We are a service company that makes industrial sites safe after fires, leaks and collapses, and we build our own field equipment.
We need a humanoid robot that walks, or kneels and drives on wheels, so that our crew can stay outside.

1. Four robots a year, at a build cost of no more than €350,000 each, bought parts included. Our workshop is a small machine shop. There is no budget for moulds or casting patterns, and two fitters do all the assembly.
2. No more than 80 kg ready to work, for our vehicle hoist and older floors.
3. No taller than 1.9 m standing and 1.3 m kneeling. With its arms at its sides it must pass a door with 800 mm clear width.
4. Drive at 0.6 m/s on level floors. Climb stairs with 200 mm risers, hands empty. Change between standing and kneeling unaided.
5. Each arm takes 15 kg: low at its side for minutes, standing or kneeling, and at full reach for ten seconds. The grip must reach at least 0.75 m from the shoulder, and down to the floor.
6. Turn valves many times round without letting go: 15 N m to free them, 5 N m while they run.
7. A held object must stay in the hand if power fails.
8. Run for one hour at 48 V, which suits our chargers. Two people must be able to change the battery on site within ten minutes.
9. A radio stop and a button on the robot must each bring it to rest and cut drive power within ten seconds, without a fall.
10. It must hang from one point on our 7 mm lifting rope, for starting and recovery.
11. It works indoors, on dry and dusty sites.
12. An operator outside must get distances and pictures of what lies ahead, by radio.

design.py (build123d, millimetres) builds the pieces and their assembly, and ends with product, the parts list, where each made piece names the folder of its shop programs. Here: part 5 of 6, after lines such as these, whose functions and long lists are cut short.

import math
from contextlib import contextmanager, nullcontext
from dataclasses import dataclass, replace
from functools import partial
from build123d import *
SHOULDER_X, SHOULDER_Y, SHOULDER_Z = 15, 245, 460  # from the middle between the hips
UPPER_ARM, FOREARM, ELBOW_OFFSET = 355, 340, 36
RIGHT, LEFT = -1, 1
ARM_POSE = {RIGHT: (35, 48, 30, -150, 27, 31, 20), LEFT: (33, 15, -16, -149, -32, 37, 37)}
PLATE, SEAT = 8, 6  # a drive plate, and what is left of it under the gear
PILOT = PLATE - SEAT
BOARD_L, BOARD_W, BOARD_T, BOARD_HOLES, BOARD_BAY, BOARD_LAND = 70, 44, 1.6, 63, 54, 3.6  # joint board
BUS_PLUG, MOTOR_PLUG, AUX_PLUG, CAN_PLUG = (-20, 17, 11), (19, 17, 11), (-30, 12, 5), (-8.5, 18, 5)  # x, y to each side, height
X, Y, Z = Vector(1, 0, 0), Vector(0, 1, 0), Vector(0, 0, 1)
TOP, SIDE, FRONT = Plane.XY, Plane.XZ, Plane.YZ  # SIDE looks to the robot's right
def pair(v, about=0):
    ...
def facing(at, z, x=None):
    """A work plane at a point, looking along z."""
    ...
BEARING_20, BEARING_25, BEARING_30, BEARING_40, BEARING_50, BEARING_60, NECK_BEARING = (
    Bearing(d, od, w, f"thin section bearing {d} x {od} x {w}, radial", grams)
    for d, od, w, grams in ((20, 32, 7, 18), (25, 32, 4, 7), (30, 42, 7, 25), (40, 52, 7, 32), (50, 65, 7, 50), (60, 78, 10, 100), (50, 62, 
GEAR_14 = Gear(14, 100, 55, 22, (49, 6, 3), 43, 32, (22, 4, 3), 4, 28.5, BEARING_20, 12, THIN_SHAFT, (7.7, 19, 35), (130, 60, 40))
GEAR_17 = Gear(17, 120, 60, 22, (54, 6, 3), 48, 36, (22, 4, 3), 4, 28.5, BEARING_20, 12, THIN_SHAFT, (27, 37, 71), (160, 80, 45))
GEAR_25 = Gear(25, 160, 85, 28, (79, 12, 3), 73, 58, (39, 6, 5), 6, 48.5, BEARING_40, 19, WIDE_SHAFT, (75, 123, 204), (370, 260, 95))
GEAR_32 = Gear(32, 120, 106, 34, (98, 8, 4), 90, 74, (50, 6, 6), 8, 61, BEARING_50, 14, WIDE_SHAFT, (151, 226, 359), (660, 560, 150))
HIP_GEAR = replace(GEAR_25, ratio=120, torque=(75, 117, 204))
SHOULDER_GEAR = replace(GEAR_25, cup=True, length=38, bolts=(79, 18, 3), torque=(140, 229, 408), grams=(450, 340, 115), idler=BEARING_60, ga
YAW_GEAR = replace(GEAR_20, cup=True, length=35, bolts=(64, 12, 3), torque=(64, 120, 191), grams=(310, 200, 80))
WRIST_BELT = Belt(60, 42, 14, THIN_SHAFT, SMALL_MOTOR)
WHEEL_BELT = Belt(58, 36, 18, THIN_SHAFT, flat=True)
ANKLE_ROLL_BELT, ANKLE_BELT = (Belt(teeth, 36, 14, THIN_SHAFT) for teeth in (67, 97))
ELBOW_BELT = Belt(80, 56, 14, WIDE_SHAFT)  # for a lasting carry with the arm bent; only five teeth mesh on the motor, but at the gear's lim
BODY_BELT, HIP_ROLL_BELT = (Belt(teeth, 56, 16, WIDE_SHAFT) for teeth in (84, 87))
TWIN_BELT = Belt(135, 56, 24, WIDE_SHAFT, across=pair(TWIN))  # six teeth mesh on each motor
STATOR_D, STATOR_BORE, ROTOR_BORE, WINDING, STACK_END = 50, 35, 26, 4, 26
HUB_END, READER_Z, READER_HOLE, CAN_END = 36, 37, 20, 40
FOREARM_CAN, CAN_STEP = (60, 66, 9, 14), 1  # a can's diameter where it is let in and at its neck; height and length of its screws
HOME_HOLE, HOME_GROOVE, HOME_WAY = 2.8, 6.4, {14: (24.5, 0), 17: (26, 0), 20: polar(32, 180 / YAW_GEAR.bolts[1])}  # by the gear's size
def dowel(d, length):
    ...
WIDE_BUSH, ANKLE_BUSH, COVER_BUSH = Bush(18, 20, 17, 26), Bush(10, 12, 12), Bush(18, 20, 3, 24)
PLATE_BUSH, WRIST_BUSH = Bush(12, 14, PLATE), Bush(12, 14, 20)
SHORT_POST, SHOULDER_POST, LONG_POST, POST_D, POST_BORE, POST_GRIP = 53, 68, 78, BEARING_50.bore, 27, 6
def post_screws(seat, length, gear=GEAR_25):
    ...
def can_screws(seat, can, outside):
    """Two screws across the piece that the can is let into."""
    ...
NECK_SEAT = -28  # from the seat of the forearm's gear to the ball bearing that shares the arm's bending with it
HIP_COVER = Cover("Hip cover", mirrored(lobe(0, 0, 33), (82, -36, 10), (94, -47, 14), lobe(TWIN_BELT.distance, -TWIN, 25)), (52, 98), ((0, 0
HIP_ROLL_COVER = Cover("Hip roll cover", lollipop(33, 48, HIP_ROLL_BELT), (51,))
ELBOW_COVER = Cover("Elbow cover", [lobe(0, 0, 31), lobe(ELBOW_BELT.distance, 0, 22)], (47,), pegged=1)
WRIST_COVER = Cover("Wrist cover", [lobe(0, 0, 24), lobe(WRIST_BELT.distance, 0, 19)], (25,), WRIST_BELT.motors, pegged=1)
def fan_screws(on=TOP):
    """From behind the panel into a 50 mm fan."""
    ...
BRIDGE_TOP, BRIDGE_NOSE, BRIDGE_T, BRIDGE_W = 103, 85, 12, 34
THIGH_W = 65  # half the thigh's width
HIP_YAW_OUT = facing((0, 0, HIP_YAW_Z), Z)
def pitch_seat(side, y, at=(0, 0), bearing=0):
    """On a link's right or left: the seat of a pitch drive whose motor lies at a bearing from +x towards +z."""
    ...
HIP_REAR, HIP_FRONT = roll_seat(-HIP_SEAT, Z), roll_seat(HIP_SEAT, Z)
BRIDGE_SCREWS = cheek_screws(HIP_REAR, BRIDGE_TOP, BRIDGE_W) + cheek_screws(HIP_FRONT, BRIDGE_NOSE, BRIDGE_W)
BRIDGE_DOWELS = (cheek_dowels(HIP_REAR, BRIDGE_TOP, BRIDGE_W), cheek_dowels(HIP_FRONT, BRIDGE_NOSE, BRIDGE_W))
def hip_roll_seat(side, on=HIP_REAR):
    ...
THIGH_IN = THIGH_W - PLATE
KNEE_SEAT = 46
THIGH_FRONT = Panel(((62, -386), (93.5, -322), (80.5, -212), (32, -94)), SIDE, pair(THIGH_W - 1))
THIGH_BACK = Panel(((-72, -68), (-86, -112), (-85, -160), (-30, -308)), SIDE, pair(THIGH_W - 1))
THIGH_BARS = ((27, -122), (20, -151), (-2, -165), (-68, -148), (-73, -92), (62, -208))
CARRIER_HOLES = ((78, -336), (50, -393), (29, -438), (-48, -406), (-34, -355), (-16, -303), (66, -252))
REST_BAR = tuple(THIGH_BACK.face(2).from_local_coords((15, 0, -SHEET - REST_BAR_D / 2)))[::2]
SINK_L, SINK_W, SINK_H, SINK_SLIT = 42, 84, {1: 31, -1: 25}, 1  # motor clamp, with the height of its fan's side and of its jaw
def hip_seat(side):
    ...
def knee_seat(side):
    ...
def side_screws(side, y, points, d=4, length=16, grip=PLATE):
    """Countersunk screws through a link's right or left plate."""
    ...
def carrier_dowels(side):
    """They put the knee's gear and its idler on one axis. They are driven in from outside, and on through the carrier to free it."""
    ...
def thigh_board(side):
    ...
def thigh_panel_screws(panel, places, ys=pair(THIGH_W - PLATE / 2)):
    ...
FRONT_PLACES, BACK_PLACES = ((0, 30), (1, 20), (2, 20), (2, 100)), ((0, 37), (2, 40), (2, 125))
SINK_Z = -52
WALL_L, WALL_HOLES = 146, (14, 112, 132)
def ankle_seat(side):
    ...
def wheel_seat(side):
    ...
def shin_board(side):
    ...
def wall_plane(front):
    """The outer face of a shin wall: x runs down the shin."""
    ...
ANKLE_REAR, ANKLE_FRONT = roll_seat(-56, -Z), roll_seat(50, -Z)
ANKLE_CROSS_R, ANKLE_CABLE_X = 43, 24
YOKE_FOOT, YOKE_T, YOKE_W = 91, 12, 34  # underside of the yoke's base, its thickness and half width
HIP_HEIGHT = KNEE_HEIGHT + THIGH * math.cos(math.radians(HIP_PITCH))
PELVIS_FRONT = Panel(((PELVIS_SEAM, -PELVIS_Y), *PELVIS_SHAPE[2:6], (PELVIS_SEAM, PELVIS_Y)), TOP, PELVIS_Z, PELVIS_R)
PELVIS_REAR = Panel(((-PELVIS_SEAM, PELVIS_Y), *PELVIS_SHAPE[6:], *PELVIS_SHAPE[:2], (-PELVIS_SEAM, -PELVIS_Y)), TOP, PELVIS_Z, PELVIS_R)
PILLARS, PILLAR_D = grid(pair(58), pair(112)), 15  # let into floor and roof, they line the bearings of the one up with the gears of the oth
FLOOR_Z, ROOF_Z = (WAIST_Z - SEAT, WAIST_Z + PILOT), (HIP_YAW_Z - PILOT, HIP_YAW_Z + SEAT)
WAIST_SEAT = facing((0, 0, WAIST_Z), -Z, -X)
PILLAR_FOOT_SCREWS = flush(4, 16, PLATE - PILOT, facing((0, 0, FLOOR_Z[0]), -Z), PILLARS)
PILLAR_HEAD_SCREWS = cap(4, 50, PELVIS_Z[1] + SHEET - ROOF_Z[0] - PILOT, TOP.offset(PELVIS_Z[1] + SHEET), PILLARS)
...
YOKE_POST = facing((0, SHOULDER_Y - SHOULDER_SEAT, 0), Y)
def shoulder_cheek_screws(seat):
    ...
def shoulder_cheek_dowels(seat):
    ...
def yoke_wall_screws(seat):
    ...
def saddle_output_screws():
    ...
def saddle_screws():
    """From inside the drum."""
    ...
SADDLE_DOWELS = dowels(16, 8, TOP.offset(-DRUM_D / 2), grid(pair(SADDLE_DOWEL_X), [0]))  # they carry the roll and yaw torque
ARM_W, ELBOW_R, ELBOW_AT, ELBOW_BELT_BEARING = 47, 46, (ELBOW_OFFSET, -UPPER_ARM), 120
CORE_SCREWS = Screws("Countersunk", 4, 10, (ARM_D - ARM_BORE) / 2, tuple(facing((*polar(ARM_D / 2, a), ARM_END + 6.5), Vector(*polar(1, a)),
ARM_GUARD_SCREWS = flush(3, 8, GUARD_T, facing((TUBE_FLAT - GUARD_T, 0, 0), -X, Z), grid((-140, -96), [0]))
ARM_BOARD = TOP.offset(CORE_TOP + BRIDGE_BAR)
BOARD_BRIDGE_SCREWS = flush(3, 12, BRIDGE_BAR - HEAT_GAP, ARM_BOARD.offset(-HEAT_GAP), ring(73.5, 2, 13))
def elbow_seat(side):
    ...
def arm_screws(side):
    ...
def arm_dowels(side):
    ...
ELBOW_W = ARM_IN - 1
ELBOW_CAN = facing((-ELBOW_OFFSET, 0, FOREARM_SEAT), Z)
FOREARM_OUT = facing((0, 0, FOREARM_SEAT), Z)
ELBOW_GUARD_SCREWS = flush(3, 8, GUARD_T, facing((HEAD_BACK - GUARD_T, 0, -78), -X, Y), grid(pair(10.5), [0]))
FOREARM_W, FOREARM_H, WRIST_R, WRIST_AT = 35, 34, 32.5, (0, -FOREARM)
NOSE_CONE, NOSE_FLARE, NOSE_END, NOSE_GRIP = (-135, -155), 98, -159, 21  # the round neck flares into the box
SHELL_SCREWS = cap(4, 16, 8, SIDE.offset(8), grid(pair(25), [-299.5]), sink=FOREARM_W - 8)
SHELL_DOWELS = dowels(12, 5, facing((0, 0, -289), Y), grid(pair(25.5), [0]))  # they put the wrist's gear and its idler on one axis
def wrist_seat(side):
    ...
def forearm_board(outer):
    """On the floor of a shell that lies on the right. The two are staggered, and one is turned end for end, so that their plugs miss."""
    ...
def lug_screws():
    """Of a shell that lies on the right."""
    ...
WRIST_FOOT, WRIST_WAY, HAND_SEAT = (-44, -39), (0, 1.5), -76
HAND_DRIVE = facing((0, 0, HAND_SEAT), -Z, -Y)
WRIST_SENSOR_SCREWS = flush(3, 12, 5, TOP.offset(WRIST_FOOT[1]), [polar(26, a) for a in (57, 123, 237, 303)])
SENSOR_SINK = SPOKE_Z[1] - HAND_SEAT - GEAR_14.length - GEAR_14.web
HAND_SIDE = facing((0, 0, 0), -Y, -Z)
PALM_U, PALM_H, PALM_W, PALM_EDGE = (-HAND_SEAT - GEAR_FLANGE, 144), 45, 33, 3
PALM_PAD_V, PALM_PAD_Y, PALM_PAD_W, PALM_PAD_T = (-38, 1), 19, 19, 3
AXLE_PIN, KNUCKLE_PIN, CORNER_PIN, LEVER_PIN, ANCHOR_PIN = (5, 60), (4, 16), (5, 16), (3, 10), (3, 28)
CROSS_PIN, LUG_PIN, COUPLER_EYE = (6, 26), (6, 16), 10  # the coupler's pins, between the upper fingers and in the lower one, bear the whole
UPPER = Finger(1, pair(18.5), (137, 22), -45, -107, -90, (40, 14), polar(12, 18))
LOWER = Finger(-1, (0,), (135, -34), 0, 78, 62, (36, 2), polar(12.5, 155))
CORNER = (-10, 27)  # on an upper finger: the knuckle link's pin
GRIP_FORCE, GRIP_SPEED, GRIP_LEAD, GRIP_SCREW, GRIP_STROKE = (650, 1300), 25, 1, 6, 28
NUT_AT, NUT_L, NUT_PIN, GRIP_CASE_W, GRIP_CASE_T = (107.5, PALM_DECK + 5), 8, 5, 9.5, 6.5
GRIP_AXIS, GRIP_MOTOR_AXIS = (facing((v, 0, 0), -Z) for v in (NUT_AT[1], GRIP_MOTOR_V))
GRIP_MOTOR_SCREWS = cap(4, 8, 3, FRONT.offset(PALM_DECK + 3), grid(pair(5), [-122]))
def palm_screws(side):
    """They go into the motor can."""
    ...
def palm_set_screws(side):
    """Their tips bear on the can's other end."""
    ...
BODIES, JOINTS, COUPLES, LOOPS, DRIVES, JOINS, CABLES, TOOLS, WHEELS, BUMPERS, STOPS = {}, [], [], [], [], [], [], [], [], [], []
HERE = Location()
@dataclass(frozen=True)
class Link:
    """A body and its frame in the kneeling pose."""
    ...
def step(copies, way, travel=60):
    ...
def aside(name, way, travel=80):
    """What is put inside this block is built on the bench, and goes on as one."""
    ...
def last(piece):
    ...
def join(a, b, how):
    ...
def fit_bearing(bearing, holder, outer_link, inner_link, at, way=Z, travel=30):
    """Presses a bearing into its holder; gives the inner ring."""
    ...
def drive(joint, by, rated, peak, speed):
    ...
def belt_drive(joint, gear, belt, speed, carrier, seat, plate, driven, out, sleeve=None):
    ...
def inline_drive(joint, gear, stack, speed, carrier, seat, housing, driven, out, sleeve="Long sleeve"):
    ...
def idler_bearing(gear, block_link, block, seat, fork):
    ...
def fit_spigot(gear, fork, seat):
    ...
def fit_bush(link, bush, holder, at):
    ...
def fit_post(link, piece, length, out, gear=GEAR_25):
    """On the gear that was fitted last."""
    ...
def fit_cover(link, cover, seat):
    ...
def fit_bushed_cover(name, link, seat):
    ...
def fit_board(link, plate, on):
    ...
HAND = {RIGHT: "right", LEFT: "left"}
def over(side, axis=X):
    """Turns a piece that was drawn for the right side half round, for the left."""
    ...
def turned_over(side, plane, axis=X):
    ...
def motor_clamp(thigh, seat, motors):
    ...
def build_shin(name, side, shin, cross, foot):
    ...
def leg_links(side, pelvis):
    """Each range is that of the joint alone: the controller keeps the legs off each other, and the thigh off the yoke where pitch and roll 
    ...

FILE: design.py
def build_leg(side, bridge, yoke, hip, thigh, shin, ankle, foot):
    name, outer, inner, seat = HAND[side], HAND[side], HAND[-side], THIGH_W - SEAT
    pitch_out, roll_out, knee_out = turned_over(side, pitch_seat(RIGHT, seat)), turned_over(side, HIP_REAR), pitch_seat(side, KNEE_SEAT)
    bars = (*THIGH_BARS, REST_BAR)
    with aside(f"{name} leg", -Z):
        block = hip.put("Hip cross", over(side))
        with aside(f"{name} hip rear cheek", -X):
            cheek = yoke.put(f"Hip rear cheek {name}", HIP_REAR)
            belt_drive(f"{name} hip roll", GEAR_25, HIP_ROLL_BELT, 150, yoke, hip_roll_seat(side), cheek, hip, roll_out)
            fit_cover(yoke, HIP_ROLL_COVER, hip_roll_seat(side))
        hip.fasten(GEAR_25.output_screws(roll_out))
        idler_bearing(GEAR_25, hip, block, HIP_FRONT, yoke)
        with aside(f"{name} hip front cheek", X):
            yoke.put("Hip front cheek", HIP_FRONT)
            fit_spigot(GEAR_25, yoke, HIP_FRONT)
        with aside(f"{name} outer thigh", Y * side, 140):
            plate = thigh.put(f"Thigh plate {outer}")
            motor_clamp(thigh, hip_seat(side), belt_drive(f"{name} hip pitch", HIP_GEAR, TWIN_BELT, 200, thigh, hip_seat(side), plate, hip, pitch_out))
            fit_board(thigh, plate, thigh_board(side))
            step([thigh.set("Rest bar" if at is REST_BAR else "Thigh bar", facing((at[0], -THIGH_IN, at[1]), Y)) for at in bars], Y * -side)
            thigh.fasten(side_screws(side, THIGH_W, bars))
            fit_cover(thigh, HIP_COVER, hip_seat(side))
            thigh.put("Thigh back panel", way=-X)
            thigh.fasten(thigh_panel_screws(THIGH_BACK, BACK_PLACES, [-side * (THIGH_W - PLATE / 2)]))
        hip.fasten(HIP_GEAR.output_screws(pitch_out))
        idler_bearing(HIP_GEAR, hip, block, pitch_seat(-side, seat), thigh)
        with aside(f"{name} inner thigh", Y * -side):
            plate = thigh.put(f"Thigh plate {inner}")
            fit_spigot(HIP_GEAR, thigh, hip_seat(-side))
            fit_board(thigh, plate, thigh_board(-side))
        thigh.fasten(side_screws(-side, THIGH_W, bars))
        fit_cover(thigh, HIP_COVER, hip_seat(-side))
        with aside(f"{name} knee", thigh.way(-X, knee_seat(side)), 230):
            carriers = {side: thigh.put(f"Knee carrier {outer}")}
            motor_clamp(thigh, knee_seat(side), belt_drive(f"{name} knee", GEAR_32, TWIN_BELT, 200, thigh, knee_seat(side), carriers[side], shin, knee_out))
            knee = build_shin(name, side, shin, ankle, foot)
            shin.fasten(GEAR_32.output_screws(knee_out))
            idler_bearing(GEAR_32, shin, knee, pitch_seat(-side, KNEE_SEAT), thigh)
            with aside(f"{name} knee idler", Y * -side):
                carriers[-side] = thigh.put(f"Knee carrier {inner}")
                fit_spigot(GEAR_32, thigh, knee_seat(-side))
        for s, carrier in carriers.items():
            thigh.pin(carrier_dowels(s), carrier)
            thigh.fasten(side_screws(s, THIGH_W, CARRIER_HOLES))
        thigh.screw_on("Thigh front panel", thigh_panel_screws(THIGH_FRONT, FRONT_PLACES), way=X)
        thigh.fasten(thigh_panel_screws(THIGH_BACK, BACK_PLACES, [side * (THIGH_W - PLATE / 2)]))
    for series in BRIDGE_DOWELS:
        yoke.pin(series, bridge)
    yoke.fasten(BRIDGE_SCREWS)


def build_pelvis(pelvis, chest, yokes):
    floor = pelvis.put("Pelvis floor")
    belt_drive("waist", GEAR_25, BODY_BELT, 120, pelvis, WAIST_SEAT, floor, chest, WAIST_SEAT, "Short sleeve")
    waist_post = fit_post(chest, "Long post", LONG_POST, WAIST_SEAT)
    fit_bushed_cover("waist", pelvis, WAIST_SEAT)
    for at in WAIST_CABLE_HOLES:
        fit_bush(pelvis, PLATE_BUSH, floor, facing((*at, FLOOR_Z[0]), -Z))
    pelvis.screw_on("Gyro", GYRO_SCREWS)
    step([pelvis.set("Pelvis pillar", Pos(x, y, FLOOR_Z[1] - PILOT)) for x, y in PILLARS], Z)
    pelvis.fasten(PILLAR_FOOT_SCREWS)
    posts, bridges = {}, {}
    with aside("pelvis roof", Z, 120):
        roof = pelvis.put("Pelvis roof")
        for side, yoke in yokes.items():
            belt_drive(f"{HAND[side]} hip yaw", GEAR_25, BODY_BELT, 150, pelvis, yaw_seat(side), roof, yoke, HIP_YAW_OUT, "Short sleeve")
            posts[side] = fit_post(yoke, "Short post", SHORT_POST, HIP_YAW_OUT)
            fit_bushed_cover(f"{HAND[side]} hip yaw", pelvis, yaw_seat(side))
        for board in PELVIS_BOARDS:
            fit_board(pelvis, roof, board)
    join(fit_bearing(BEARING_50, roof, pelvis, chest, support(WAIST_SEAT), -Z, 60), waist_post, "press")  # the three bearings go in one by one, from outside
    step([pelvis.set("Lid spacer", Pos(x, y, 0)) for x, y in PILLARS], Z)
    for side in HAND:
        pelvis.put("Pelvis lid", over(side, Z), X, 100)
    pelvis.fasten(PILLAR_HEAD_SCREWS)
    for side, yoke in yokes.items():
        join(fit_bearing(BEARING_50, floor, pelvis, yoke, support(yaw_seat(side)), -Z, 40), posts[side], "press")
    pelvis.screw_on("Pelvis front cover", pelvis_wall_screws(PELVIS_FRONT), way=X)
    with aside("pelvis rear cover", -X):
        pelvis.put("Pelvis rear cover")
        for fan in PELVIS_FANS:
            pelvis.screw_on("Body fan", fan_screws(), fan)
    pelvis.fasten(pelvis_wall_screws(PELVIS_REAR))
    for side, yoke in yokes.items():
        bridges[side] = yoke.screw_on("Hip bridge", post_screws(HIP_YAW_OUT, SHORT_POST), way=-Z)
        fit_bush(yoke, WIDE_BUSH, bridges[side], facing((0, 0, BRIDGE_TOP - BRIDGE_T), -Z))
    return bridges


def build_head(chest):
    cradle = chest.hinge("head tilt", "lidar cradle", TILT_AT, Y, 0, (-60, 60))
    cradle = Link(cradle.name, chest.place)
    with aside("head", X):
        chest.put("Head cage")
        with aside("tilt unit", Z):
            frame = cradle.put("Lidar cradle")
            with aside("tilt servo", Y):
                chest.put("Head arm left")
                by = [chest.set("Head servo"), cradle.set("Servo horn")]
                step(by, Y)
                chest.fasten(SERVO_SCREWS)
            cradle.fasten(HORN_SCREWS)
            join(cradle.put(dowel(6, 12), facing((TILT_AT[0], 6 - FORK_IN, TILT_AT[2]), -Y)), frame, "press")
            chest.put("Head arm right", way=-Y)
            cradle.screw_on("Lower camera", EYE_SCREWS, way=-Z)
            cradle.screw_on("Lidar", LIDAR_SCREWS)
        chest.fasten(FORK_SCREWS)
        with aside("camera arch", Z):
            chest.put("Head arch")
            chest.screw_on("Camera seat", CAMERA_SEAT_SCREWS)
            chest.screw_on("Top camera", CAMERA_SCREWS, way=CAMERA_BASE.z_dir)
        chest.fasten(ARCH_SCREWS)
    chest.fasten(CAGE_SCREWS)
    drive("head tilt", by, 2, 6, 60)
    return cradle


def build_chest(chest, yokes):
    with aside("chest floor", Z):
        fit_bush(chest, WIDE_BUSH, chest.put("Chest floor"), TOP.offset(CHEST_FLOOR_Z))
        for name, _, _, _, x, y, _ in BAY_UNITS:
            step([chest.set(name), *(chest.set("Feed plug", Pos(x[1], *at)) for at in FEED_PLUGS if name == "Contactor")], Z)
            chest.fasten(bay_screws(x, y))
    chest.fasten(post_screws(WAIST_SEAT, LONG_POST))
    posts = {}
    with aside("chest inside", Z):
        chest.put("Deck")
        fit_bush(chest, WIDE_BUSH, chest.screw_on("Neck", NECK_SCREWS), facing((NECK_X[0], 0, sum(CAGE_Z) / 2), -X))
        chest.screw_on("Stop box", RELAY_SCREWS)
        cradle = build_head(chest)
        with aside("mast", -X):
            chest.put("Mast")
            for y in pair(RIB_Y):
                chest.screw_on("Mast gusset", GUSSET_SCREWS, Pos(0, y, 0), -X)
        chest.fasten(MAST_SCREWS)
        step([chest.set("Lamp base"), *(chest.set(name, Pos(*LAMP_AT, LAMP_Z[0] + k * TIER_H)) for k, name in enumerate(TIERS))], Z)
        step([chest.set(name) for name in ("Radio base", "Stop radio", "Radio aerial")], Z)
        chest.fasten(LAMP_SCREWS + RADIO_SCREWS)
        for side, yoke in yokes.items():
            with aside(f"{HAND[side]} shoulder drive", -Z):
                rib = chest.put(f"Shoulder rib {HAND[side]}")
                out = turned_over(side, YOKE_POST)
                belt_drive(f"{HAND[side]} shoulder pitch", SHOULDER_GEAR, BODY_BELT, 150, chest, shoulder_seat(side), rib, yoke, out, "Shoulder sleeve")
                posts[side] = fit_post(yoke, "Shoulder post", SHOULDER_POST, out, SHOULDER_GEAR)
                step([chest.set("Rib tie", facing((x, side * (SHOULDER_SEAT + PILOT), z), Y * side)) for x, z in RIB_TIES], Y * side)
                chest.fasten(rib_tie_screws(side))
                fit_bushed_cover(f"{HAND[side]} shoulder pitch", chest, shoulder_seat(side))
            chest.fasten(rib_screws(side), travel=300)
            chest.fasten(toe_screws(side), travel=300)
    for x, z in CHEST_BARS:
        chest.put("Chest bar", Pos(x, 0, z), X * math.copysign(1, x))
    for side, yoke in yokes.items():
        with aside(f"{HAND[side]} chest side", Y * side):
            plate = chest.put(f"Chest side {HAND[side]}")
            chest.put("Battery rail", Pos(0, 0, sum(TRAY_Z) / 2) * over(side), Y)
            chest.put("Chest lug", Pos(CHEST_LUG[0], 0, CHEST_LUG[1]) * over(side), Y)
            chest.fasten(chest_screws(side, TRAY_HOLES))
            chest.fasten(chest_screws(side, [CHEST_LUG]))
            middle = sum(x for x, _ in COMPUTER_HOLES) / len(COMPUTER_HOLES)
            chest.put("Computer", Pos(middle, 0, 0) * over(side, Z) * Pos(-middle, 0, 0), Y)
            chest.fasten(chest_screws(side, COMPUTER_HOLES, 3))
            fit_board(chest, plate, chest_board(side))
            for at in LATCH_AT:
                chest.put("Spring clip", facing((at[0], side * CHEST_W, at[1]), Y * side))
                chest.fasten(latch_screws(side, at))
        chest.fasten(chest_screws(side, [*CHEST_BARS, *FLOOR_HOLES, *DECK_HOLES, *RIB_TIES]))
        with aside(f"{HAND[side]} shoulder pad", Y * side):
            boss = chest.put("Shoulder pad", Pos(SHOULDER_X, 0, 0) * over(side, Z) * Pos(-SHOULDER_X, 0, 0))
            join(fit_bearing(BEARING_50, boss, chest, yoke, facing((SHOULDER_X, side * CHEST_W, SHOULDER_Z), Y * side), -Z), posts[side], "press")
        chest.fasten(pad_screws(side))
    with aside("battery", X, 140):  # with the front panel off it slides in on its rails, into its socket, and is changed that way
        chest.put("Battery tray")
        chest.screw_on("Battery", BATTERY_SCREWS)
    chest.fasten(TRAY_SCREWS)
    chest.screw_on("Chest front panel", FRONT_PANEL_SCREWS, way=X)
    with aside("back panel", -X):
        chest.put("Chest back panel")
        for fan in CHEST_FANS:
            chest.screw_on("Body fan", fan_screws(), fan)
        step([chest.set("Display"), chest.set("Display glass")], -X)
        chest.fasten(DISPLAY_SCREWS)
        chest.screw_on("Router", ROUTER_SCREWS, way=-X)
        chest.screw_on("Router stay", STAY_BACK_SCREWS, way=X)
    chest.fasten(BACK_PANEL_SCREWS)
    chest.fasten(STAY_DECK_SCREWS)
    chest.screw_on("Bay cover", BAY_SCREWS, way=-X)
    with aside("fuse hatch", -X):
        chest.put("Fuse hatch")
        socket = HATCH_FACE.location * Pos(0, SOCKET_Z)
        chest.put("Power socket", socket)
        chest.put("Socket nut", socket, -Z)
        chest.screw_on("Fuse block", FUSE_SCREWS, way=X)
    chest.fasten(HATCH_SCREWS)
    return cradle


def build_fingers(name, hand, palm):
    """The fingers are pinned together round the actuator on the bench, and slide into the palm from the front."""
    flat = lambda at, bearing=0, y=0: HAND_SIDE.location * Pos(*at, -y) * Rot(0, 0, bearing)
    between = lambda a, b, y=0: flat(a, math.degrees(math.atan2(b[1] - a[1], b[0] - a[0])), y)
    pin = lambda at: Plane(flat(at))
    close = lambda a, b, at: LOOPS.append({"between": [a.name, b.name], "at": hand.point((0, 0, 0), pin(at)), "axis": hand.way(-Y)})

    def press(link, size, at, y, holder, way=Z):
        copy = link.put(dowel(*size), flat(at, y=y + size[1] / 2), way, size[1] + 10)
        join(copy, holder, "press")
        return copy

    slide, corner = f"{name} gripper", UPPER.place(CORNER)
    nut, screw = Link(f"{name} grip nut", hand.place), hand.rotor(f"{name} grip screw", GRIP_AXIS)
    JOINTS.append({"name": slide, "type": "slide", "on": hand.name, "moves": nut.name, "at": hand.point((0, 0, 0), pin(NUT_AT)), "axis": hand.way(Z), "range": [0, GRIP_STROKE]})
    bases = {finger: hand.rotor(f"{name} {label} fingers", pin(finger.pivot)) for finger, label in ((UPPER, "upper"), (LOWER, "lower"))}
    pushers, coupler = nut.rotor(f"{name} knuckle links", pin(NUT_AT)), bases[UPPER].rotor(f"{name} finger coupler", pin(UPPER.lug))
    close(pushers, bases[UPPER], corner)
    close(coupler, bases[LOWER], LOWER.lug)
    with aside(f"{name} fingers", hand.way(-Z), 90):
        motor, spindle, output = hand.set("Grip motor"), screw.set("Grip screw"), nut.set("Grip output")
        step([motor, spindle, output, hand.set("Grip encoder")], Z)
        for k, (finger, label, y) in enumerate(((UPPER, "Upper", UPPER.ys[1]), (LOWER, "Lower", 0), (UPPER, "Upper", UPPER.ys[0]))):
            base, tag, turn = bases[finger], f"{name} finger {k + 1}", Rot(90 - 90 * finger.hand, 0, 0)
            tip, tie = base.rotor(f"{tag} tip", pin(finger.knuckle)), hand.rotor(f"{tag} link", pin(finger.anchor))
            close(tie, tip, finger.lever)
            with aside(tag, hand.way(Y if y > 0 else -Y)):
                distal = tip.put("Distal phalanx", flat(finger.knuckle, finger.distal, y) * turn)
                join(tip.put("Finger pad", flat(finger.knuckle, finger.distal, y) * turn, -Y, 20), distal, "glue")
                tie.put(f"{label} finger link", between(finger.anchor, finger.lever, y), -X, 25)
                press(tip, LEVER_PIN, finger.lever, y, distal)
                root = base.put(f"{label} proximal phalanx", flat(finger.pivot, finger.back, y) * turn, Y)
                press(base, KNUCKLE_PIN, finger.knuckle, y, root)
                if finger is LOWER:
                    coupler.put("Finger coupler", between(UPPER.lug, LOWER.lug), -X, 25)
                    press(base, LUG_PIN, finger.lug, y, root)
                else:
                    pushers.put("Knuckle link", between(NUT_AT, corner, y), -X, 25)
                    press(base, CORNER_PIN, corner, y, root)
                if y > 0:
                    cross_pin = press(base, CROSS_PIN, finger.lug, 0, root)
        join(cross_pin, root, "press")
    hand.fasten(GRIP_MOTOR_SCREWS)
    for finger in bases:
        press(hand, AXLE_PIN, finger.pivot, 0, palm)
    for y in pair(PALM_W - ANCHOR_PIN[1] / 2):
        press(hand, ANCHOR_PIN, UPPER.anchor, y, palm, -Z if y > 0 else Z)
    join(hand.put(dowel(*ANCHOR_PIN), flat(LOWER.anchor, y=ANCHOR_PIN[1] / 2), travel=55), palm, "press")
    COUPLES.append({"follows": screw.name, "drive": slide, "ratio": 360 / GRIP_LEAD, "between": [spindle, output], "unit": True})
    STOPS.extend({"joint": slide, "at": at, "between": [output, motor]} for at in (0, GRIP_STROKE))
    drive(slide, [motor, spindle], *GRIP_FORCE, GRIP_SPEED)


def arm_links(side, chest):
    name, (pitch, roll, yaw, bend, twist, flex, turn) = HAND[side], ARM_POSE[side]
    yoke = chest.hinge(f"{name} shoulder pitch", f"{name} shoulder yoke", (SHOULDER_X, side * SHOULDER_Y, SHOULDER_Z), Y, pitch, (-180, 180))
    drum = yoke.hinge(f"{name} shoulder roll", f"{name} shoulder drum", (0, 0, 0), X * side, roll, (-12, 135))  # inward until the arm nears the chest
    upper = drum.hinge(f"{name} shoulder yaw", f"{name} upper arm", (0, 0, 0), Z * side, yaw, (-180, 180))
    elbow = upper.hinge(f"{name} elbow", f"{name} elbow block", (ELBOW_OFFSET, 0, -UPPER_ARM), Y, bend, (-160, 45))  # backward until the block nears the upper arm
    forearm = elbow.hinge(f"{name} forearm twist", f"{name} forearm", (-ELBOW_OFFSET, 0, 0), Z * side, twist, (-180, 180))
    wrist = forearm.hinge(f"{name} wrist pitch", f"{name} wrist", (0, 0, -FOREARM), Y, flex, (-100, 100))  # until the sensor nears the fork
    hand = wrist.hinge(f"{name} hand twist", f"{name} hand", (0, 0, 0), Z * side, turn)  # without end, on its slip ring
    return yoke, drum, upper, elbow, forearm, wrist, hand


def forearm_boards(side):
    return [turned_over(s, forearm_board(s == side), Z) for s in (side, -side)]

def build_forearm(name, side, elbow, forearm, wrist, hand):
    seat = FOREARM_W - SEAT
    out, (outer_board, inner_board) = turned_over(side, pitch_seat(RIGHT, seat), Z), forearm_boards(side)
    with aside(f"{name} forearm", elbow.way(-Z)):
        can = elbow.put("Forearm can", ELBOW_CAN)
        inline_drive(f"{name} forearm twist", GEAR_17, 14, 200, elbow, ELBOW_CAN, can, forearm, FOREARM_OUT)
        race = fit_bearing(NECK_BEARING, can, elbow, forearm, ELBOW_CAN.offset(NECK_SEAT - NECK_BEARING.width), -Z)
        join(forearm.screw_on("Forearm nose", GEAR_17.output_screws(FOREARM_OUT, NOSE_GRIP), way=-Z), race, "glue")  # medium retaining compound takes up the play
        with aside(f"{name} wrist", forearm.way(Y * side), 100):
            plate = forearm.put("Forearm outer shell", over(side, Z))
            forearm.pin(SHELL_DOWELS.moved(over(side, Z)), plate)
            fit_board(forearm, plate, outer_board)
            belt_drive(f"{name} wrist pitch", GEAR_17, WRIST_BELT, 200, forearm, wrist_seat(side), plate, wrist, out)
            fit_cover(forearm, WRIST_COVER, wrist_seat(side))
            with aside(f"{name} hand", forearm.way(Y * -side)):
                can = hand.put("Twist can", HAND_DRIVE)
                inline_drive(f"{name} hand twist", GEAR_14, 8, 200, hand, HAND_DRIVE, can, wrist, HAND_DRIVE)
                slip_ring = [wrist.set("Slip ring case", HAND_DRIVE), hand.set("Slip ring rotor", HAND_DRIVE)]
                step(slip_ring, hand.way(-Z), 70)
                join(slip_ring[0], last("Long sleeve"), "glue")
                join(slip_ring[1], last("Encoder reader"), "glue")
                sensor = wrist.screw_on("Wrist force sensor", GEAR_14.output_screws(HAND_DRIVE, sink=SENSOR_SINK))
                join(wrist.put("Wrist gauge board"), sensor, "glue")
                with aside(f"{name} wrist block", wrist.way(Z)):
                    block = wrist.put("Wrist block", over(side, Z))
                    fit_bush(wrist, WRIST_BUSH, block, over(side, Z) * facing((*WRIST_WAY, WRIST_FOOT[0] + 1.5), -Z).location)
                wrist.fasten(WRIST_SENSOR_SCREWS, over(side, Z))
            wrist.fasten(GEAR_17.output_screws(out))
            idler_bearing(GEAR_17, wrist, block, pitch_seat(-side, seat), forearm)
        forearm.fasten(lug_screws(), over(side, Z))
        with aside(f"{name} inner forearm", forearm.way(Y * -side)):
            plate = forearm.put("Forearm inner shell", over(-side, Z))
            fit_board(forearm, plate, inner_board)
            fit_spigot(GEAR_17, forearm, wrist_seat(-side))
            fit_bush(forearm, PLATE_BUSH, plate, wrist_seat(-side).location * Pos(*WRIST_BELT.motors[0], SEAT))
            fit_cover(forearm, WRIST_COVER, wrist_seat(-side))
        forearm.fasten(lug_screws(), over(-side, Z))
        forearm.fasten(SHELL_SCREWS, over(side, Z))
        palm = hand.screw_on("Palm", palm_screws(RIGHT) + palm_screws(LEFT), way=-Z)
        hand.fasten(palm_set_screws(RIGHT) + palm_set_screws(LEFT))
        build_fingers(name, hand, palm)
        for y in pair(PALM_PAD_Y):
            join(hand.put("Palm pad", Pos(0, y, 0), Y * math.copysign(1, y), 30), palm, "glue")
    elbow.fasten(can_screws(ELBOW_CAN, FOREARM_CAN, ELBOW_W))
    elbow.screw_on("Elbow guard", ELBOW_GUARD_SCREWS, way=-X)


def build_arm(side, yoke, drum, upper, elbow, forearm, wrist, hand):
    name, seat = HAND[side], ARM_W - SEAT
    rear, front = turned_over(side, ROLL_REAR), turned_over(side, ROLL_FRONT)
    base = yoke.screw_on("Shoulder base", post_screws(YOKE_POST, SHOULDER_POST, SHOULDER_GEAR), over(side), -Y)
    with aside(f"{name} arm", Y * side):
        barrel = drum.put("Shoulder drum")
        with aside(f"{name} yaw drive", drum.way(-Z)):
            tube = upper.put("Upper arm tube", SHOULDER_YAW)
            inline_drive(f"{name} shoulder yaw", YAW_GEAR, 14, 180, upper, SHOULDER_YAW, tube, drum, SHOULDER_YAW, "Yaw sleeve")
            race = fit_bearing(BEARING_60, tube, upper, drum, TOP.offset(YAW_BEARING_Z))
            saddle = drum.screw_on("Arm saddle", saddle_output_screws())
            join(saddle, race, "glue")  # medium retaining compound takes up the play
            drum.pin(SADDLE_DOWELS, saddle)
            upper.screw_on("Upper arm guard", ARM_GUARD_SCREWS, way=-X)
        drum.fasten(saddle_screws(), travel=35, past=X * DRUM_D)
        with aside(f"{name} shoulder rear cheek", yoke.way(-X), 140):
            cheek = yoke.put("Shoulder cheek", rear)
            belt_drive(f"{name} shoulder roll", SHOULDER_GEAR, BODY_BELT, 150, yoke, rear, cheek, drum, ROLL_REAR)
        drum.fasten(SHOULDER_GEAR.output_screws(ROLL_REAR))
        for turn in (0, 180):
            yoke.put("Yoke wall", over(side) * Rot(0, turn, 0) * YOKE_WALL.location, X * (-1 if turn == 0 else 1), 130)
        yoke.fasten(yoke_wall_screws(rear))
        yoke.screw_on("Shoulder cover", SHOULDER_COVER_SCREW, rear)
        idler_bearing(SHOULDER_GEAR, drum, barrel, ROLL_FRONT, yoke)
        with aside(f"{name} shoulder front cheek", yoke.way(X)):
            yoke.put("Shoulder cheek", front)
            fit_spigot(SHOULDER_GEAR, yoke, front)
        yoke.fasten(yoke_wall_screws(front))
        yoke.screw_on("Shoulder cover", SHOULDER_COVER_SCREW, front)
        with aside(f"{name} upper arm core", upper.way(-Z)):
            core = upper.put("Upper arm core")
            for s in HAND:
                upper.pin(arm_dowels(s), core)
            fit_board(upper, upper.screw_on("Board bridge", BOARD_BRIDGE_SCREWS), ARM_BOARD)
        upper.fasten(CORE_SCREWS)
        with aside(f"{name} elbow", upper.way(Y * side), 120):
            plate = upper.put(f"Upper arm plate {name}")
            belt_drive(f"{name} elbow", GEAR_25, ELBOW_BELT, 150, upper, elbow_seat(side), plate, elbow, pitch_seat(side, seat))
            fit_cover(upper, ELBOW_COVER, elbow_seat(side))
            block = elbow.screw_on(f"Elbow block {name}", GEAR_25.output_screws(pitch_seat(side, seat)), way=Y * -side)
            idler_bearing(GEAR_25, elbow, block, pitch_seat(-side, seat), upper)
        upper.fasten(arm_screws(side))
        with aside(f"{name} inner upper arm", upper.way(Y * -side)):
            upper.put(f"Upper arm plate {HAND[-side]}")
            fit_spigot(GEAR_25, upper, elbow_seat(-side))
            fit_cover(upper, ELBOW_COVER, elbow_seat(-side))
        upper.fasten(arm_screws(-side))
        build_forearm(name, side, elbow, forearm, wrist, hand)
    for cheek_seat in (rear, front):
        yoke.pin(shoulder_cheek_dowels(cheek_seat), base)
    yoke.fasten(shoulder_cheek_screws(rear) + shoulder_cheek_screws(front))
    # 15 kg is carried on a hanging arm or close to the body. With the forearm level (elbow 87 N m) or at full reach it is held for seconds only, as the motors heat
    TOOLS.append({"on": last("Palm"), "at": hand.point((0, 0, -170)), "payload_kg": 15})


CABLE_BEND = 3.4  # diameters
# PTFE cores: 2 x 6 mm2; 2 x 2.5 mm2; 2 x 1.5 mm2 with the logic core, both stop lines and a CAN pair; supplies to 10 A and data; fans and signals; a home sensor's three wires
BATTERY_LEAD, STORE_LEAD, TRUNK, LIGHT, THIN, HOME_LEAD = 9, 5, 5, 3, 2, 1
# A motor's eight signal wires in a screen of their own, grounded at the board's plug, and beside them its three twisted phases:
# 1 mm2 for 200 W, 0.5 mm2 for the wrist and the shoulder yaw, 0.35 mm2 for the forearm twist and in the hand
MOTOR_LEAD, WRIST_LEAD, HAND_LEAD = 5, 4, 3.5
# The five feeds through the waist have no sheath from their plugs to the pelvis floor: their fine-stranded cores lie loose, in a bow under the battery, and share its turn over 0.4 m
# Each cable wears a braid where it crosses a bare edge, and is tied down on both sides of a joint with a loop between; braids, ties and loops aren't drawn

# The corners of each cable's way: link, x, y outward, z
WAYS = {
    "waist feed": [("chest", -34, -98, 257), ("chest", 62, -98, 257), ("chest", 60, 3, 260), ("chest", 6, 2, 254), ("pelvis", 5, 1, 81), ("pelvis", 49, -17, 90),
                   ("pelvis", 49, -26, 143), ("pelvis", 7, -56, 160), ("pelvis", 11, -48, 216)],
    "right hip fuse": [("chest", -34, 66, 257), ("chest", 22, 66, 257), ("chest", 22, 30, 257), ("chest", -4, 4, 257), ("pelvis", -4, 4, 84), ("pelvis", 43, 24, 85), ("pelvis", 44, 24, 130)],
    "right knee fuse": [("chest", -34, 74, 257), ("chest", 34, 74, 257), ("chest", 34, 22, 257), ("chest", 2, 6, 257), ("pelvis", 2, 6, 89), ("pelvis", 42, 19, 91), ("pelvis", 47, 19, 141)],
    "left hip fuse": [("chest", -34, -82, 257), ("chest", 46, -82, 257), ("chest", 46, -10, 257), ("chest", -4, 4, 259), ("pelvis", -4, 4, 81), ("pelvis", 41, 20, 88),
                      ("pelvis", 45, 26, 137)],
    "left knee fuse": [("chest", -34, -90, 257), ("chest", 54, -90, 257), ("chest", 54, 10, 253), ("chest", 1, 6, 258), ("pelvis", 2, 6, 89), ("pelvis", 45, 16, 89),
                       ("pelvis", 50, 24, 147)],
    "hip feed": [("pelvis", 20, 40, 165), ("pelvis", -3, 44, 207), ("pelvis", -16, 41, 212)],
    "knee feed": [("pelvis", 21, 45, 171), ("pelvis", 11, 60, 212), ("pelvis", 3, 101, 213), ("yoke", 3, -5, 89), ("hip", 25, 0, 50), ("hip", 25, -7, 13),
                  ("hip", 5, -32, 3), ("thigh", -5, -68, -2), ("thigh", -32, -72, -60), ("thigh", -50, -70, -107), ("thigh", -46, -33, -136), ("thigh", -24, 13, -184)],
    "hip yaw": [("pelvis", -34, 60, 205), ("pelvis", -23, 52, 199), ("pelvis", 4, 53, 155)],
    "hip roll": [("pelvis", -64, 84, 209), ("pelvis", -5, 101, 214), ("yoke", 2, 1, 120)],
    "hip trunk": [("pelvis", -76, 57, 213), ("pelvis", -55, 96, 215), ("pelvis", -3, 108, 207), ("yoke", -1, 6, 94), ("hip", 24, 5, 50), ("hip", 26, -3, 3),
                  ("hip", 10, -31, -2), ("thigh", 2, -70, -3), ("thigh", 0, -72, -59), ("thigh", -8, -70, -115), ("thigh", -13, -33, -152), ("thigh", -15, -31, -210)],
    "thigh link": [("thigh", -9, 0, -201)],
    "first hip motor": [("thigh", 11, -32, -213), ("thigh", -20, -18, -184), ("thigh", -42, -13, -160)],
    "second hip motor": [("thigh", 15, -30, -177), ("thigh", 5, -15, -150)],
    "first knee motor": [("thigh", 32, 18, -210), ("thigh", 49, -12, -246)],
    "second knee motor": [("thigh", 19, 17, -230), ("thigh", 14, -8, -243)],
    "hip fan": [("thigh", -29, -36, -215), ("thigh", -36, -6, -175)],
    "knee fan": [("thigh", -18, 24, -214), ("thigh", 5, -1, -226), ("thigh", 30, -10, -240)],
    "knee trunk": [("thigh", -13, 17, -246), ("thigh", -8, -26, -278), ("thigh", 13, -37, -310), ("thigh", 21, -56, -341), ("thigh", 5, -60, -396),
                   ("shin", 5, -15, -12), ("shin", 27, -9, -93), ("shin", 12, 1, -153), ("shin", 21, 18, -208)],
    "shin link": [("shin", 21, 0, -237)],
    "ankle pitch": [("shin", 11, 13, -214), ("shin", 15, -11, -248)],
    "ankle roll": [("shin", 26, 9, -207), ("shin", 14, -29, -250), ("shin", 13, -39, -261), ("shin", 15, -62, -280), ("shin", 18, -63, -329), ("shin", 1, -62, -378),
                   ("ankle", 10, -21, -2), ("ankle", 24, -6, -10), ("foot", 25, 1, -29), ("foot", 25, 0, -49)],
    "ankle sensor": [("foot", 24, 0, -73)],
    "wheel": [("shin", 31, -13, -190), ("shin", 30, -5, -187)],
    "flow sensor": [("shin", 27, -16, -222), ("shin", 44, -2, -195), ("shin", 61, 0, -169)],
    "pelvis fan": [("pelvis", -37, 31, 201), ("pelvis", -28, 36, 199), ("pelvis", -31, 52, 173), ("pelvis", -68, 110, 155)],
    "right arm fuse": [("chest", -34, 96, 273), ("chest", -18, 96, 280)],
    "left arm fuse": [("chest", -34, -108, 247), ("chest", 26, -86, 247), ("chest", 27, 66, 244), ("chest", -29, 90, 252), ("chest", -27, 94, 276)],
    "arm feed": [("chest", 3, 95, 295), ("chest", 26, 96, 307)],
    "shoulder pitch": [("chest", 32, 100, 376), ("chest", -15, 101, 411), ("chest", -38, 105, 430)],
    "shoulder roll": [("chest", 65, 95, 379), ("chest", 56, 83, 387), ("chest", 30, 16, 396), ("chest", 17, 12, 455), ("chest", 18, 67, 466), ("yoke", 3, -122, 6),
                      ("yoke", 5, -98, 4)],
    "shoulder trunk": [("chest", 67, 98, 342), ("chest", 36, 90, 385), ("chest", 19, 67, 390), ("chest", 8, 11, 396), ("chest", 12, 10, 454), ("chest", 13, 70, 463),
                       ("yoke", 0, -119, 0), ("yoke", 16, -90, 0), ("yoke", 49, -75, 0), ("yoke", 66, -65, 3), ("yoke", 69, -41, 9), ("yoke", 66, -7, 2),
                       ("drum", 29, 1, -5), ("drum", 4, 0, -17), ("upper", 0, 0, -153)],
    "shoulder yaw": [("upper", 21, 0, -153)],
    "elbow": [("upper", 11, 30, -174), ("upper", 3, 14, -240), ("upper", 6, -17, -272)],
    "elbow trunk": [("upper", -10, -30, -174), ("upper", -6, -24, -262), ("upper", -3, -32, -280), ("upper", 1, -37, -294), ("upper", 9, -52, -301), ("upper", 26, -54, -316),
                    ("upper", 35, -49, -348), ("elbow", -10, -18, -2), ("elbow", -16, -10, -9), ("elbow", -28, -4, -31), ("elbow", -35, -3, -57),
                    ("forearm", 2, -2, -122), ("forearm", 1, -5, -161), ("forearm", -4, -6, -202)],
    "forearm link": [("forearm", 8, 9, -211), ("forearm", -7, 0, -199)],
    "forearm twist": [("forearm", 8, 4, -157), ("forearm", 2, 4, -141), ("forearm", -4, 0, -78), ("elbow", -40, 1, -47), ("elbow", -13, 1, -48)],
    "wrist pitch": [("forearm", -17, 9, -192), ("forearm", -17, -2, -234), ("forearm", -9, -12, -268)],
    "hand twist": [("forearm", -12, -8, -243), ("forearm", -4, -18, -272), ("forearm", -2, -24, -290), ("forearm", -4, -42, -299), ("forearm", -8, -43, -317),
                   ("forearm", -3, -35, -335), ("wrist", -2, -4, -5), ("wrist", -2, 1, -60)],
    "gripper": [("forearm", 12, -8, -245), ("forearm", 6, -17, -272), ("forearm", 2, -24, -289), ("forearm", 1, -41, -300), ("forearm", 8, -43, -315),
                ("forearm", 4, -36, -334), ("wrist", 4, -3, -6), ("wrist", 2, 1, -60)],
    "twist motor": [("hand", 0, -4, -120.5), ("hand", 0, -20, -120.5)],
    "grip motor": [("hand", 4, 0, -120), ("hand", 21, 0, -129), ("hand", 46, 0, -129), ("hand", 55, 0, -118)],
    "wrist sensor": [("forearm", 9, -15, -192), ("forearm", 4, -10, -215), ("forearm", 0, -18, -268), ("forearm", 0, -22, -291), ("forearm", -1, -38, -300),
                     ("forearm", -7, -40, -316), ("forearm", 1, -35, -334), ("wrist", 1, -7, -6), ("wrist", -2, -2, -46), ("wrist", -18, -2, -47.5)],
    "chest fan": [("chest", -118, 90, 378)],
    "battery": [("chest", -44, 62, 287), ("chest", -80, 51, 287), ("chest", -91, 24, 287)],
    "main feed": [("chest", -91, -24, 262), ("chest", -91, -58, 262)],
    "converter": [("chest", -91, 24, 254), ("chest", -91, 44, 254)],
    "supercapacitor": [("chest", -60, 52, 269), ("chest", -63, 41, 303), ("chest", -60, 32, 310)],
    "second pole": [("chest", -79, 12, 316), ("chest", -94, 12, 313), ("chest", -97, 12, 297)],
    "fuse feed": [("chest", -88, -14, 297), ("chest", -98, -22, 316), ("chest", -109, -28, 326)],
    "charger": [("chest", -126, 0, 342), ("chest", -121, -6, 342), ("chest", -114, -14, 342)],
    "charging": [("chest", -109, -20, 346), ("chest", -75, -2, 346), ("chest", -36, 51, 335), ("chest", -30, 60, 301)],
    "waist": [("pelvis", 37, 24, 205), ("pelvis", -9, 29, 209), ("pelvis", -40, 19, 203)],
    "gyro": [("pelvis", 60, -38, 204), ("pelvis", 12, -48, 197), ("pelvis", 16, -52, 164), ("pelvis", 55, -25, 170)],
    "CAN": [("chest", -72, -77, 306), ("chest", -72, -70, 297), ("chest", -72, -63, 281)],
    "motion computer": [("chest", -115, -42, 345), ("chest", -110, -77, 345)],
    "vision computer": [("chest", -114, -14, 354), ("chest", -108, 77, 354)],
    "logic supply": [("chest", -115, -42, 325), ("chest", -107, -54, 316), ("chest", -99, -62, 301), ("chest", -92, -66, 281)],
    "display": [("chest", -100, -77, 388), ("chest", -115, -23, 390), ("chest", -133, -5, 392)],
    "router supply": [("chest", -114, -22, 360), ("chest", -101, -13, 374), ("chest", -67, 8, 406), ("chest", -56, 16, 540), ("chest", -100, 38, 572),
                      ("chest", -133, 50, 560)],
    "stop supply": [("chest", -114, -34, 360), ("chest", -98, -27, 373), ("chest", -63, -14, 406), ("chest", -47, -18, 499), ("chest", -43, -21, 535),
                    ("chest", -6, -17, 552), ("chest", 38, -24, 537), ("chest", 38, -62, 534)],
    "motion network": [("chest", -70, -77, 388), ("chest", -68, -20, 401), ("chest", -56, -15, 538), ("chest", -100, -43, 564), ("chest", -133, -60, 550)],
    "lamp": [("chest", -45, 77, 388), ("chest", -47, 20, 415), ("chest", -43, 15, 497), ("chest", -37, 31, 525), ("chest", -27, 54, 534)],
    "stop link": [("chest", 8, -78, 548), ("chest", 30, -78, 548)],
    "contactor coil": [("chest", 36, -62, 545), ("chest", 26, -28, 549), ("chest", -32, -15, 540), ("chest", -36, -20, 403), ("chest", -37, -53, 343),
                       ("chest", -52, -64, 281)],
    "stop lines": [("chest", 36, -62, 572), ("chest", 31, -23, 575), ("chest", -44, -14, 571), ("chest", -43, -7, 396), ("chest", -46, -47, 340),
                   ("chest", -60, -66, 281)],
    "stop signal": [("chest", 36, -62, 581), ("chest", 35, -23, 581), ("chest", -52, -19, 573), ("chest", -57, -19, 400), ("chest", -57, -77, 388)],
    "servo bus": [("chest", -45, -77, 388), ("chest", -43, -19, 402), ("chest", -30, -8, 549), ("chest", 25, -27, 561), ("chest", 36, -62, 560)],
    "head servo": [("chest", 40, -62, 590), ("chest", 33, -45, 606), ("chest", 37, -6, 669), ("chest", 67, 4, 684), ("chest", 98, 30, 707), ("chest", 115, 49, 707),
                   ("chest", 131, 60, 695)],
    "lidar": [("chest", -58, 77, 388), ("chest", -50, 11, 402), ("chest", -38, -1, 559), ("chest", 7, -1, 665), ("chest", 58, -1, 682), ("chest", 102, -8, 695),
              ("chest", 125, -9, 690), ("cradle", 150, -8, 680)],
    "lower camera": [("chest", -85, 77, 388), ("chest", -64, 5, 404), ("chest", -41, -1, 563), ("chest", 1, 7, 662), ("chest", 36, 3, 673), ("chest", 71, 2, 666),
                     ("chest", 104, 0, 649), ("cradle", 138, 0, 639.5)],
    "top camera": [("chest", -100, 77, 388), ("chest", -75, 4, 418), ("chest", -41, 8, 501), ("chest", -27, 14, 568), ("chest", 7, 20, 612), ("chest", 42, 37, 630),
                   ("chest", 62, 38, 645), ("chest", 82, -18, 709), ("chest", 38, -46, 718), ("chest", 35, -20, 778), ("chest", 77.1, 0, 777.9)],
    "vision network": [("chest", -70, 77, 388), ("chest", -75, 13, 396), ("chest", -54, 5, 543), ("chest", -77, 2, 652), ("chest", -128, -29, 641),
                       ("chest", -150, -45, 592)],
    "lifting rope": [("chest", 18, 4, 752), ("chest", -10, 7, 740), ("chest", -60, 12, 686), ("chest", -97, 15, 642), ("chest", -174, 18, 616), ("chest", -182, 4, 570)],
}


def plug(link, board, which, across):
    """On a joint board; across picks one of the pair."""
    x, y, height = which
    return lambda near: (link, link.point((x, y * across, BOARD_T + height), board))


def motor_tail(link, seat, belt, k=0, back=None):
    """The leads leave on the side of the motor that faces them."""
    motor = belt.motor
    centre, axis = link.point((*belt.motors[k], -(back or motor.length + motor.encoder / 2)), seat), link.way(Z, seat)
    return lambda near: (link, centre + axis.cross(near - centre).cross(axis).normalized() * (motor.d / 2))


def terminal(link, at, on=HERE):
    return lambda near: (link, link.point(at, on))


def stator_tail(link, seat):
    return terminal(link, (READER_HOLE, 0, STACK_END + WINDING), seat)


def lay(links, side, name, d, start=None, end=None, finish="black rubber", before=None):
    """before names a way that leads up to this one."""
    stops = [(links[key], links[key].point((x, side * y, z))) for key, x, y, z in WAYS.get(before, []) + WAYS[name]]
    cable(([start(stops[0][1])] if start else []) + stops + ([end(stops[-1][1])] if end else []), d, finish)


def home_lead(link, seat, gear):
    """From the gear's flange through the bulkhead to the stator's terminals, or past the thick wall of the upper arm to the reader's."""
    x, y = HOME_WAY[gear.size]
    corners = [(x, y, CAN_END + 4), (0.7 * x, 0.7 * y, CAN_END + 4), (0.7 * x, 0.7 * y, READER_Z + 2)] if y else [(x + 0.5, 0, 8), (x + 1.3, 0, 16), (x + 1.3, 0, STACK_END + 3), (STATOR_D / 2 - 2.7, 0, STACK_END + 3)]
    cable([(link, link.point(p, seat)) for p in [(x, y, 0), *corners]], HOME_LEAD, "black rubber")


def cable(stops, d, finish):
    """Rounds the corners of a way."""
    ways = [(b - a).normalized() for (_, a), (_, b) in zip(stops, stops[1:])]
    through = [[stops[0][0].name, stops[0][1], ways[0]]]
    for (link, corner), coming, going in zip(stops[1:], ways, ways[1:]):
        turn, radius = math.radians(coming.get_angle(going)), CABLE_BEND * d
        if turn < 0.1:
            through.append([link.name, corner, (coming + going).normalized()])
            continue
        first, inward, count = corner - coming * (radius * math.tan(turn / 2)), coming.cross(going).cross(coming).normalized(), math.ceil(turn / 0.6)
        for a in (turn * k / count for k in range(count + 1)):
            through.append([link.name, first + (coming * math.sin(a) + inward * (1 - math.cos(a))) * radius, coming * math.cos(a) + inward * math.sin(a)])
    CABLES.append({"d": d, "finish": finish, "through": [*through, [stops[-1][0].name, stops[-1][1], ways[-1]]]})


def wire_leg(side, pelvis, chest, yoke, hip, thigh, shin, ankle, foot):
    run = partial(lay, {"pelvis": pelvis, "chest": chest, "yoke": yoke, "hip": hip, "thigh": thigh, "shin": shin, "ankle": ankle, "foot": foot}, side)
    hips, (inner, outer) = partial(plug, pelvis, HIP_BOARDS[side]), (partial(plug, thigh, thigh_board(s)) for s in (-side, side))
    wheel, calf = (partial(plug, shin, shin_board(s)) for s in (-side, side))
    run("hip feed", TRUNK, end=hips(BUS_PLUG, -side), before=f"{HAND[side]} hip fuse")
    run("hip yaw", MOTOR_LEAD, hips(MOTOR_PLUG, -side), motor_tail(pelvis, yaw_seat(side), BODY_BELT, back=46))
    run("hip roll", MOTOR_LEAD, hips(MOTOR_PLUG, side), motor_tail(yoke, hip_roll_seat(side), HIP_ROLL_BELT))
    run("hip trunk", TRUNK, hips(BUS_PLUG, side), inner(BUS_PLUG, side))
    run("knee feed", TRUNK, end=outer(BUS_PLUG, side), before=f"{HAND[side]} knee fuse")
    run("thigh link", THIN, inner(CAN_PLUG, -side), outer(CAN_PLUG, side))
    for k, which in enumerate(("first", "second")):
        across = side * (1 - 2 * k)
        run(f"{which} hip motor", MOTOR_LEAD, inner(MOTOR_PLUG, across), motor_tail(thigh, hip_seat(side), TWIN_BELT, across > 0))
        run(f"{which} knee motor", MOTOR_LEAD, outer(MOTOR_PLUG, across), motor_tail(thigh, knee_seat(side), TWIN_BELT, across > 0))
    for name, board, seat in (("hip fan", inner, hip_seat(side)), ("knee fan", outer, knee_seat(side))):
        run(name, THIN, board(AUX_PLUG, side), terminal(thigh, (TWIN_BELT.distance + SINK_H[1] + 5, 0, SINK_Z + 1), seat))
    run("knee trunk", TRUNK, outer(BUS_PLUG, -side), calf(BUS_PLUG, -side))
    run("shin link", TRUNK, calf(BUS_PLUG, side), wheel(BUS_PLUG, side))
    run("ankle pitch", MOTOR_LEAD, calf(MOTOR_PLUG, side), motor_tail(shin, ankle_seat(side), ANKLE_BELT))
    over_shaft, under_shaft = (terminal(foot, (x, 0, -ANKLE_ROLL_BELT.motor.length - ANKLE_ROLL_BELT.motor.encoder), ANKLE_REAR) for x in pair(5, ANKLE_ROLL_BELT.distance))
    run("ankle roll", MOTOR_LEAD + 0.5, calf(MOTOR_PLUG, -side), over_shaft)  # with the sensor's four wires
    run("ankle sensor", THIN, under_shaft, terminal(foot, (ANKLE_CABLE_X, 0, -YOKE_FOOT - 6.8)))
    run("wheel", MOTOR_LEAD, wheel(MOTOR_PLUG, side), motor_tail(shin, wheel_seat(-side), WHEEL_BELT))
    run("flow sensor", THIN, wheel(AUX_PLUG, -side), terminal(shin, (WALL_HOLES[0], 0, 0), wall_plane(1)))
    run("pelvis fan", THIN, hips(AUX_PLUG, -side), terminal(pelvis, (0, 0, 0), PELVIS_FANS[side == RIGHT]))


def wire_arm(side, chest, yoke, drum, upper, elbow, forearm, wrist, hand):
    run = partial(lay, {"chest": chest, "yoke": yoke, "drum": drum, "upper": upper, "elbow": elbow, "forearm": forearm, "wrist": wrist}, side)
    shoulder, arm = partial(plug, chest, chest_board(side)), partial(plug, upper, ARM_BOARD)
    outer, inner = (partial(plug, forearm, board) for board in forearm_boards(side))
    run("arm feed", TRUNK, end=shoulder(BUS_PLUG, side), before=f"{HAND[side]} arm fuse")
    run("shoulder pitch", MOTOR_LEAD, shoulder(MOTOR_PLUG, side), motor_tail(chest, shoulder_seat(side), BODY_BELT))
    run("shoulder roll", MOTOR_LEAD, shoulder(MOTOR_PLUG, -side), motor_tail(yoke, turned_over(side, ROLL_REAR), BODY_BELT))
    run("shoulder trunk", TRUNK, shoulder(BUS_PLUG, -side), arm(BUS_PLUG, side))
    run("shoulder yaw", WRIST_LEAD, arm(MOTOR_PLUG, -side), stator_tail(upper, SHOULDER_YAW))
    run("elbow", MOTOR_LEAD, arm(MOTOR_PLUG, side), motor_tail(upper, elbow_seat(side), ELBOW_BELT))
    run("elbow trunk", TRUNK, arm(BUS_PLUG, -side), outer(BUS_PLUG, side))
    run("forearm link", WRIST_LEAD, outer(BUS_PLUG, -side), inner(BUS_PLUG, side))
    run("forearm twist", HAND_LEAD, outer(MOTOR_PLUG, -side), stator_tail(elbow, ELBOW_CAN))
    run("wrist pitch", WRIST_LEAD, outer(MOTOR_PLUG, side), motor_tail(forearm, wrist_seat(side), WRIST_BELT))
    run("hand twist", HAND_LEAD, inner(MOTOR_PLUG, side))  # these two end on the slip ring, and the next two go on from its rotor, alike in both hands
    run("gripper", HAND_LEAD, inner(MOTOR_PLUG, -side))
    lay({"hand": hand}, LEFT, "twist motor", HAND_LEAD, end=stator_tail(hand, HAND_DRIVE))
    lay({"hand": hand}, LEFT, "grip motor", HAND_LEAD)
    for link, seat, gear in ((upper, SHOULDER_YAW, YAW_GEAR), (elbow, ELBOW_CAN, GEAR_17), (hand, HAND_DRIVE, GEAR_14)):
        home_lead(link, seat, gear)
    run("wrist sensor", THIN, inner(AUX_PLUG, -side))
    run("chest fan", THIN, end=terminal(chest, (0, 0, 0), CHEST_FANS[side == RIGHT]))


def lay_cables(pelvis, chest, cradle, legs, arms):
    run = partial(lay, {"pelvis": pelvis, "chest": chest, "cradle": cradle}, LEFT)
    for name, d in (("battery", BATTERY_LEAD), ("main feed", BATTERY_LEAD), ("converter", LIGHT + 1), ("supercapacitor", STORE_LEAD), ("second pole", STORE_LEAD),
                    ("fuse feed", STORE_LEAD), ("charger", LIGHT), ("charging", LIGHT + 1)):
        run(name, d, finish="red rubber")
    run("waist feed", TRUNK, end=plug(pelvis, WAIST_BOARD, BUS_PLUG, 1))
    run("waist", MOTOR_LEAD, plug(pelvis, WAIST_BOARD, MOTOR_PLUG, 1), motor_tail(pelvis, WAIST_SEAT, BODY_BELT))
    run("gyro", THIN, plug(pelvis, WAIST_BOARD, AUX_PLUG, -1))
    run("CAN", TRUNK)
    for name in ("motion computer", "vision computer", "logic supply", "display", "router supply", "motion network", "lamp", "stop supply", "stop link", "contactor coil",
                 "stop lines", "stop signal", "servo bus", "head servo", "lidar", "lower camera"):
        run(name, LIGHT)
    run("top camera", LIGHT + 1, finish="grey rubber")
    run("vision network", LIGHT + 1, finish="white rubber")
    for side in HAND:
        wire_leg(side, pelvis, chest, *legs[side])
        wire_arm(side, chest, *arms[side])
        lay({"chest": chest}, side, "lifting rope", 7, finish="white cloth")  # a rated shackle joins it to the eye, and isn't drawn


def build_robot():
    pelvis = Link("pelvis", Pos(0, 0, HIP_HEIGHT))
    BODIES[pelvis.name] = []
    chest = pelvis.hinge("waist", "chest", (0, 0, 0), Z, 0, (-180, 180))
    legs = {side: leg_links(side, pelvis) for side in HAND}
    arms = {side: arm_links(side, chest) for side in HAND}
    bridges = build_pelvis(pelvis, chest, {side: leg[0] for side, leg in legs.items()})
    for side, leg in legs.items():
        build_leg(side, bridges[side], *leg)
    cradle = build_chest(chest, {side: arm[0] for side, arm in arms.items()})
    for side, arm in arms.items():
        build_arm(side, *arm)
    lay_cables(pelvis, chest, cradle, legs, arms)


def arm_moves(name, *angles):
    return dict(zip((f"{name} {joint}" for joint in ("shoulder pitch", "shoulder roll", "shoulder yaw", "elbow", "forearm twist", "wrist pitch", "hand twist", "gripper")), angles))


def leg_moves(*angles):
    return {f"{name} {joint}": angle for name in HAND.values() for joint, angle in zip(("hip yaw", "hip roll", "hip pitch", "knee", "ankle pitch", "ankle roll"), angles)}
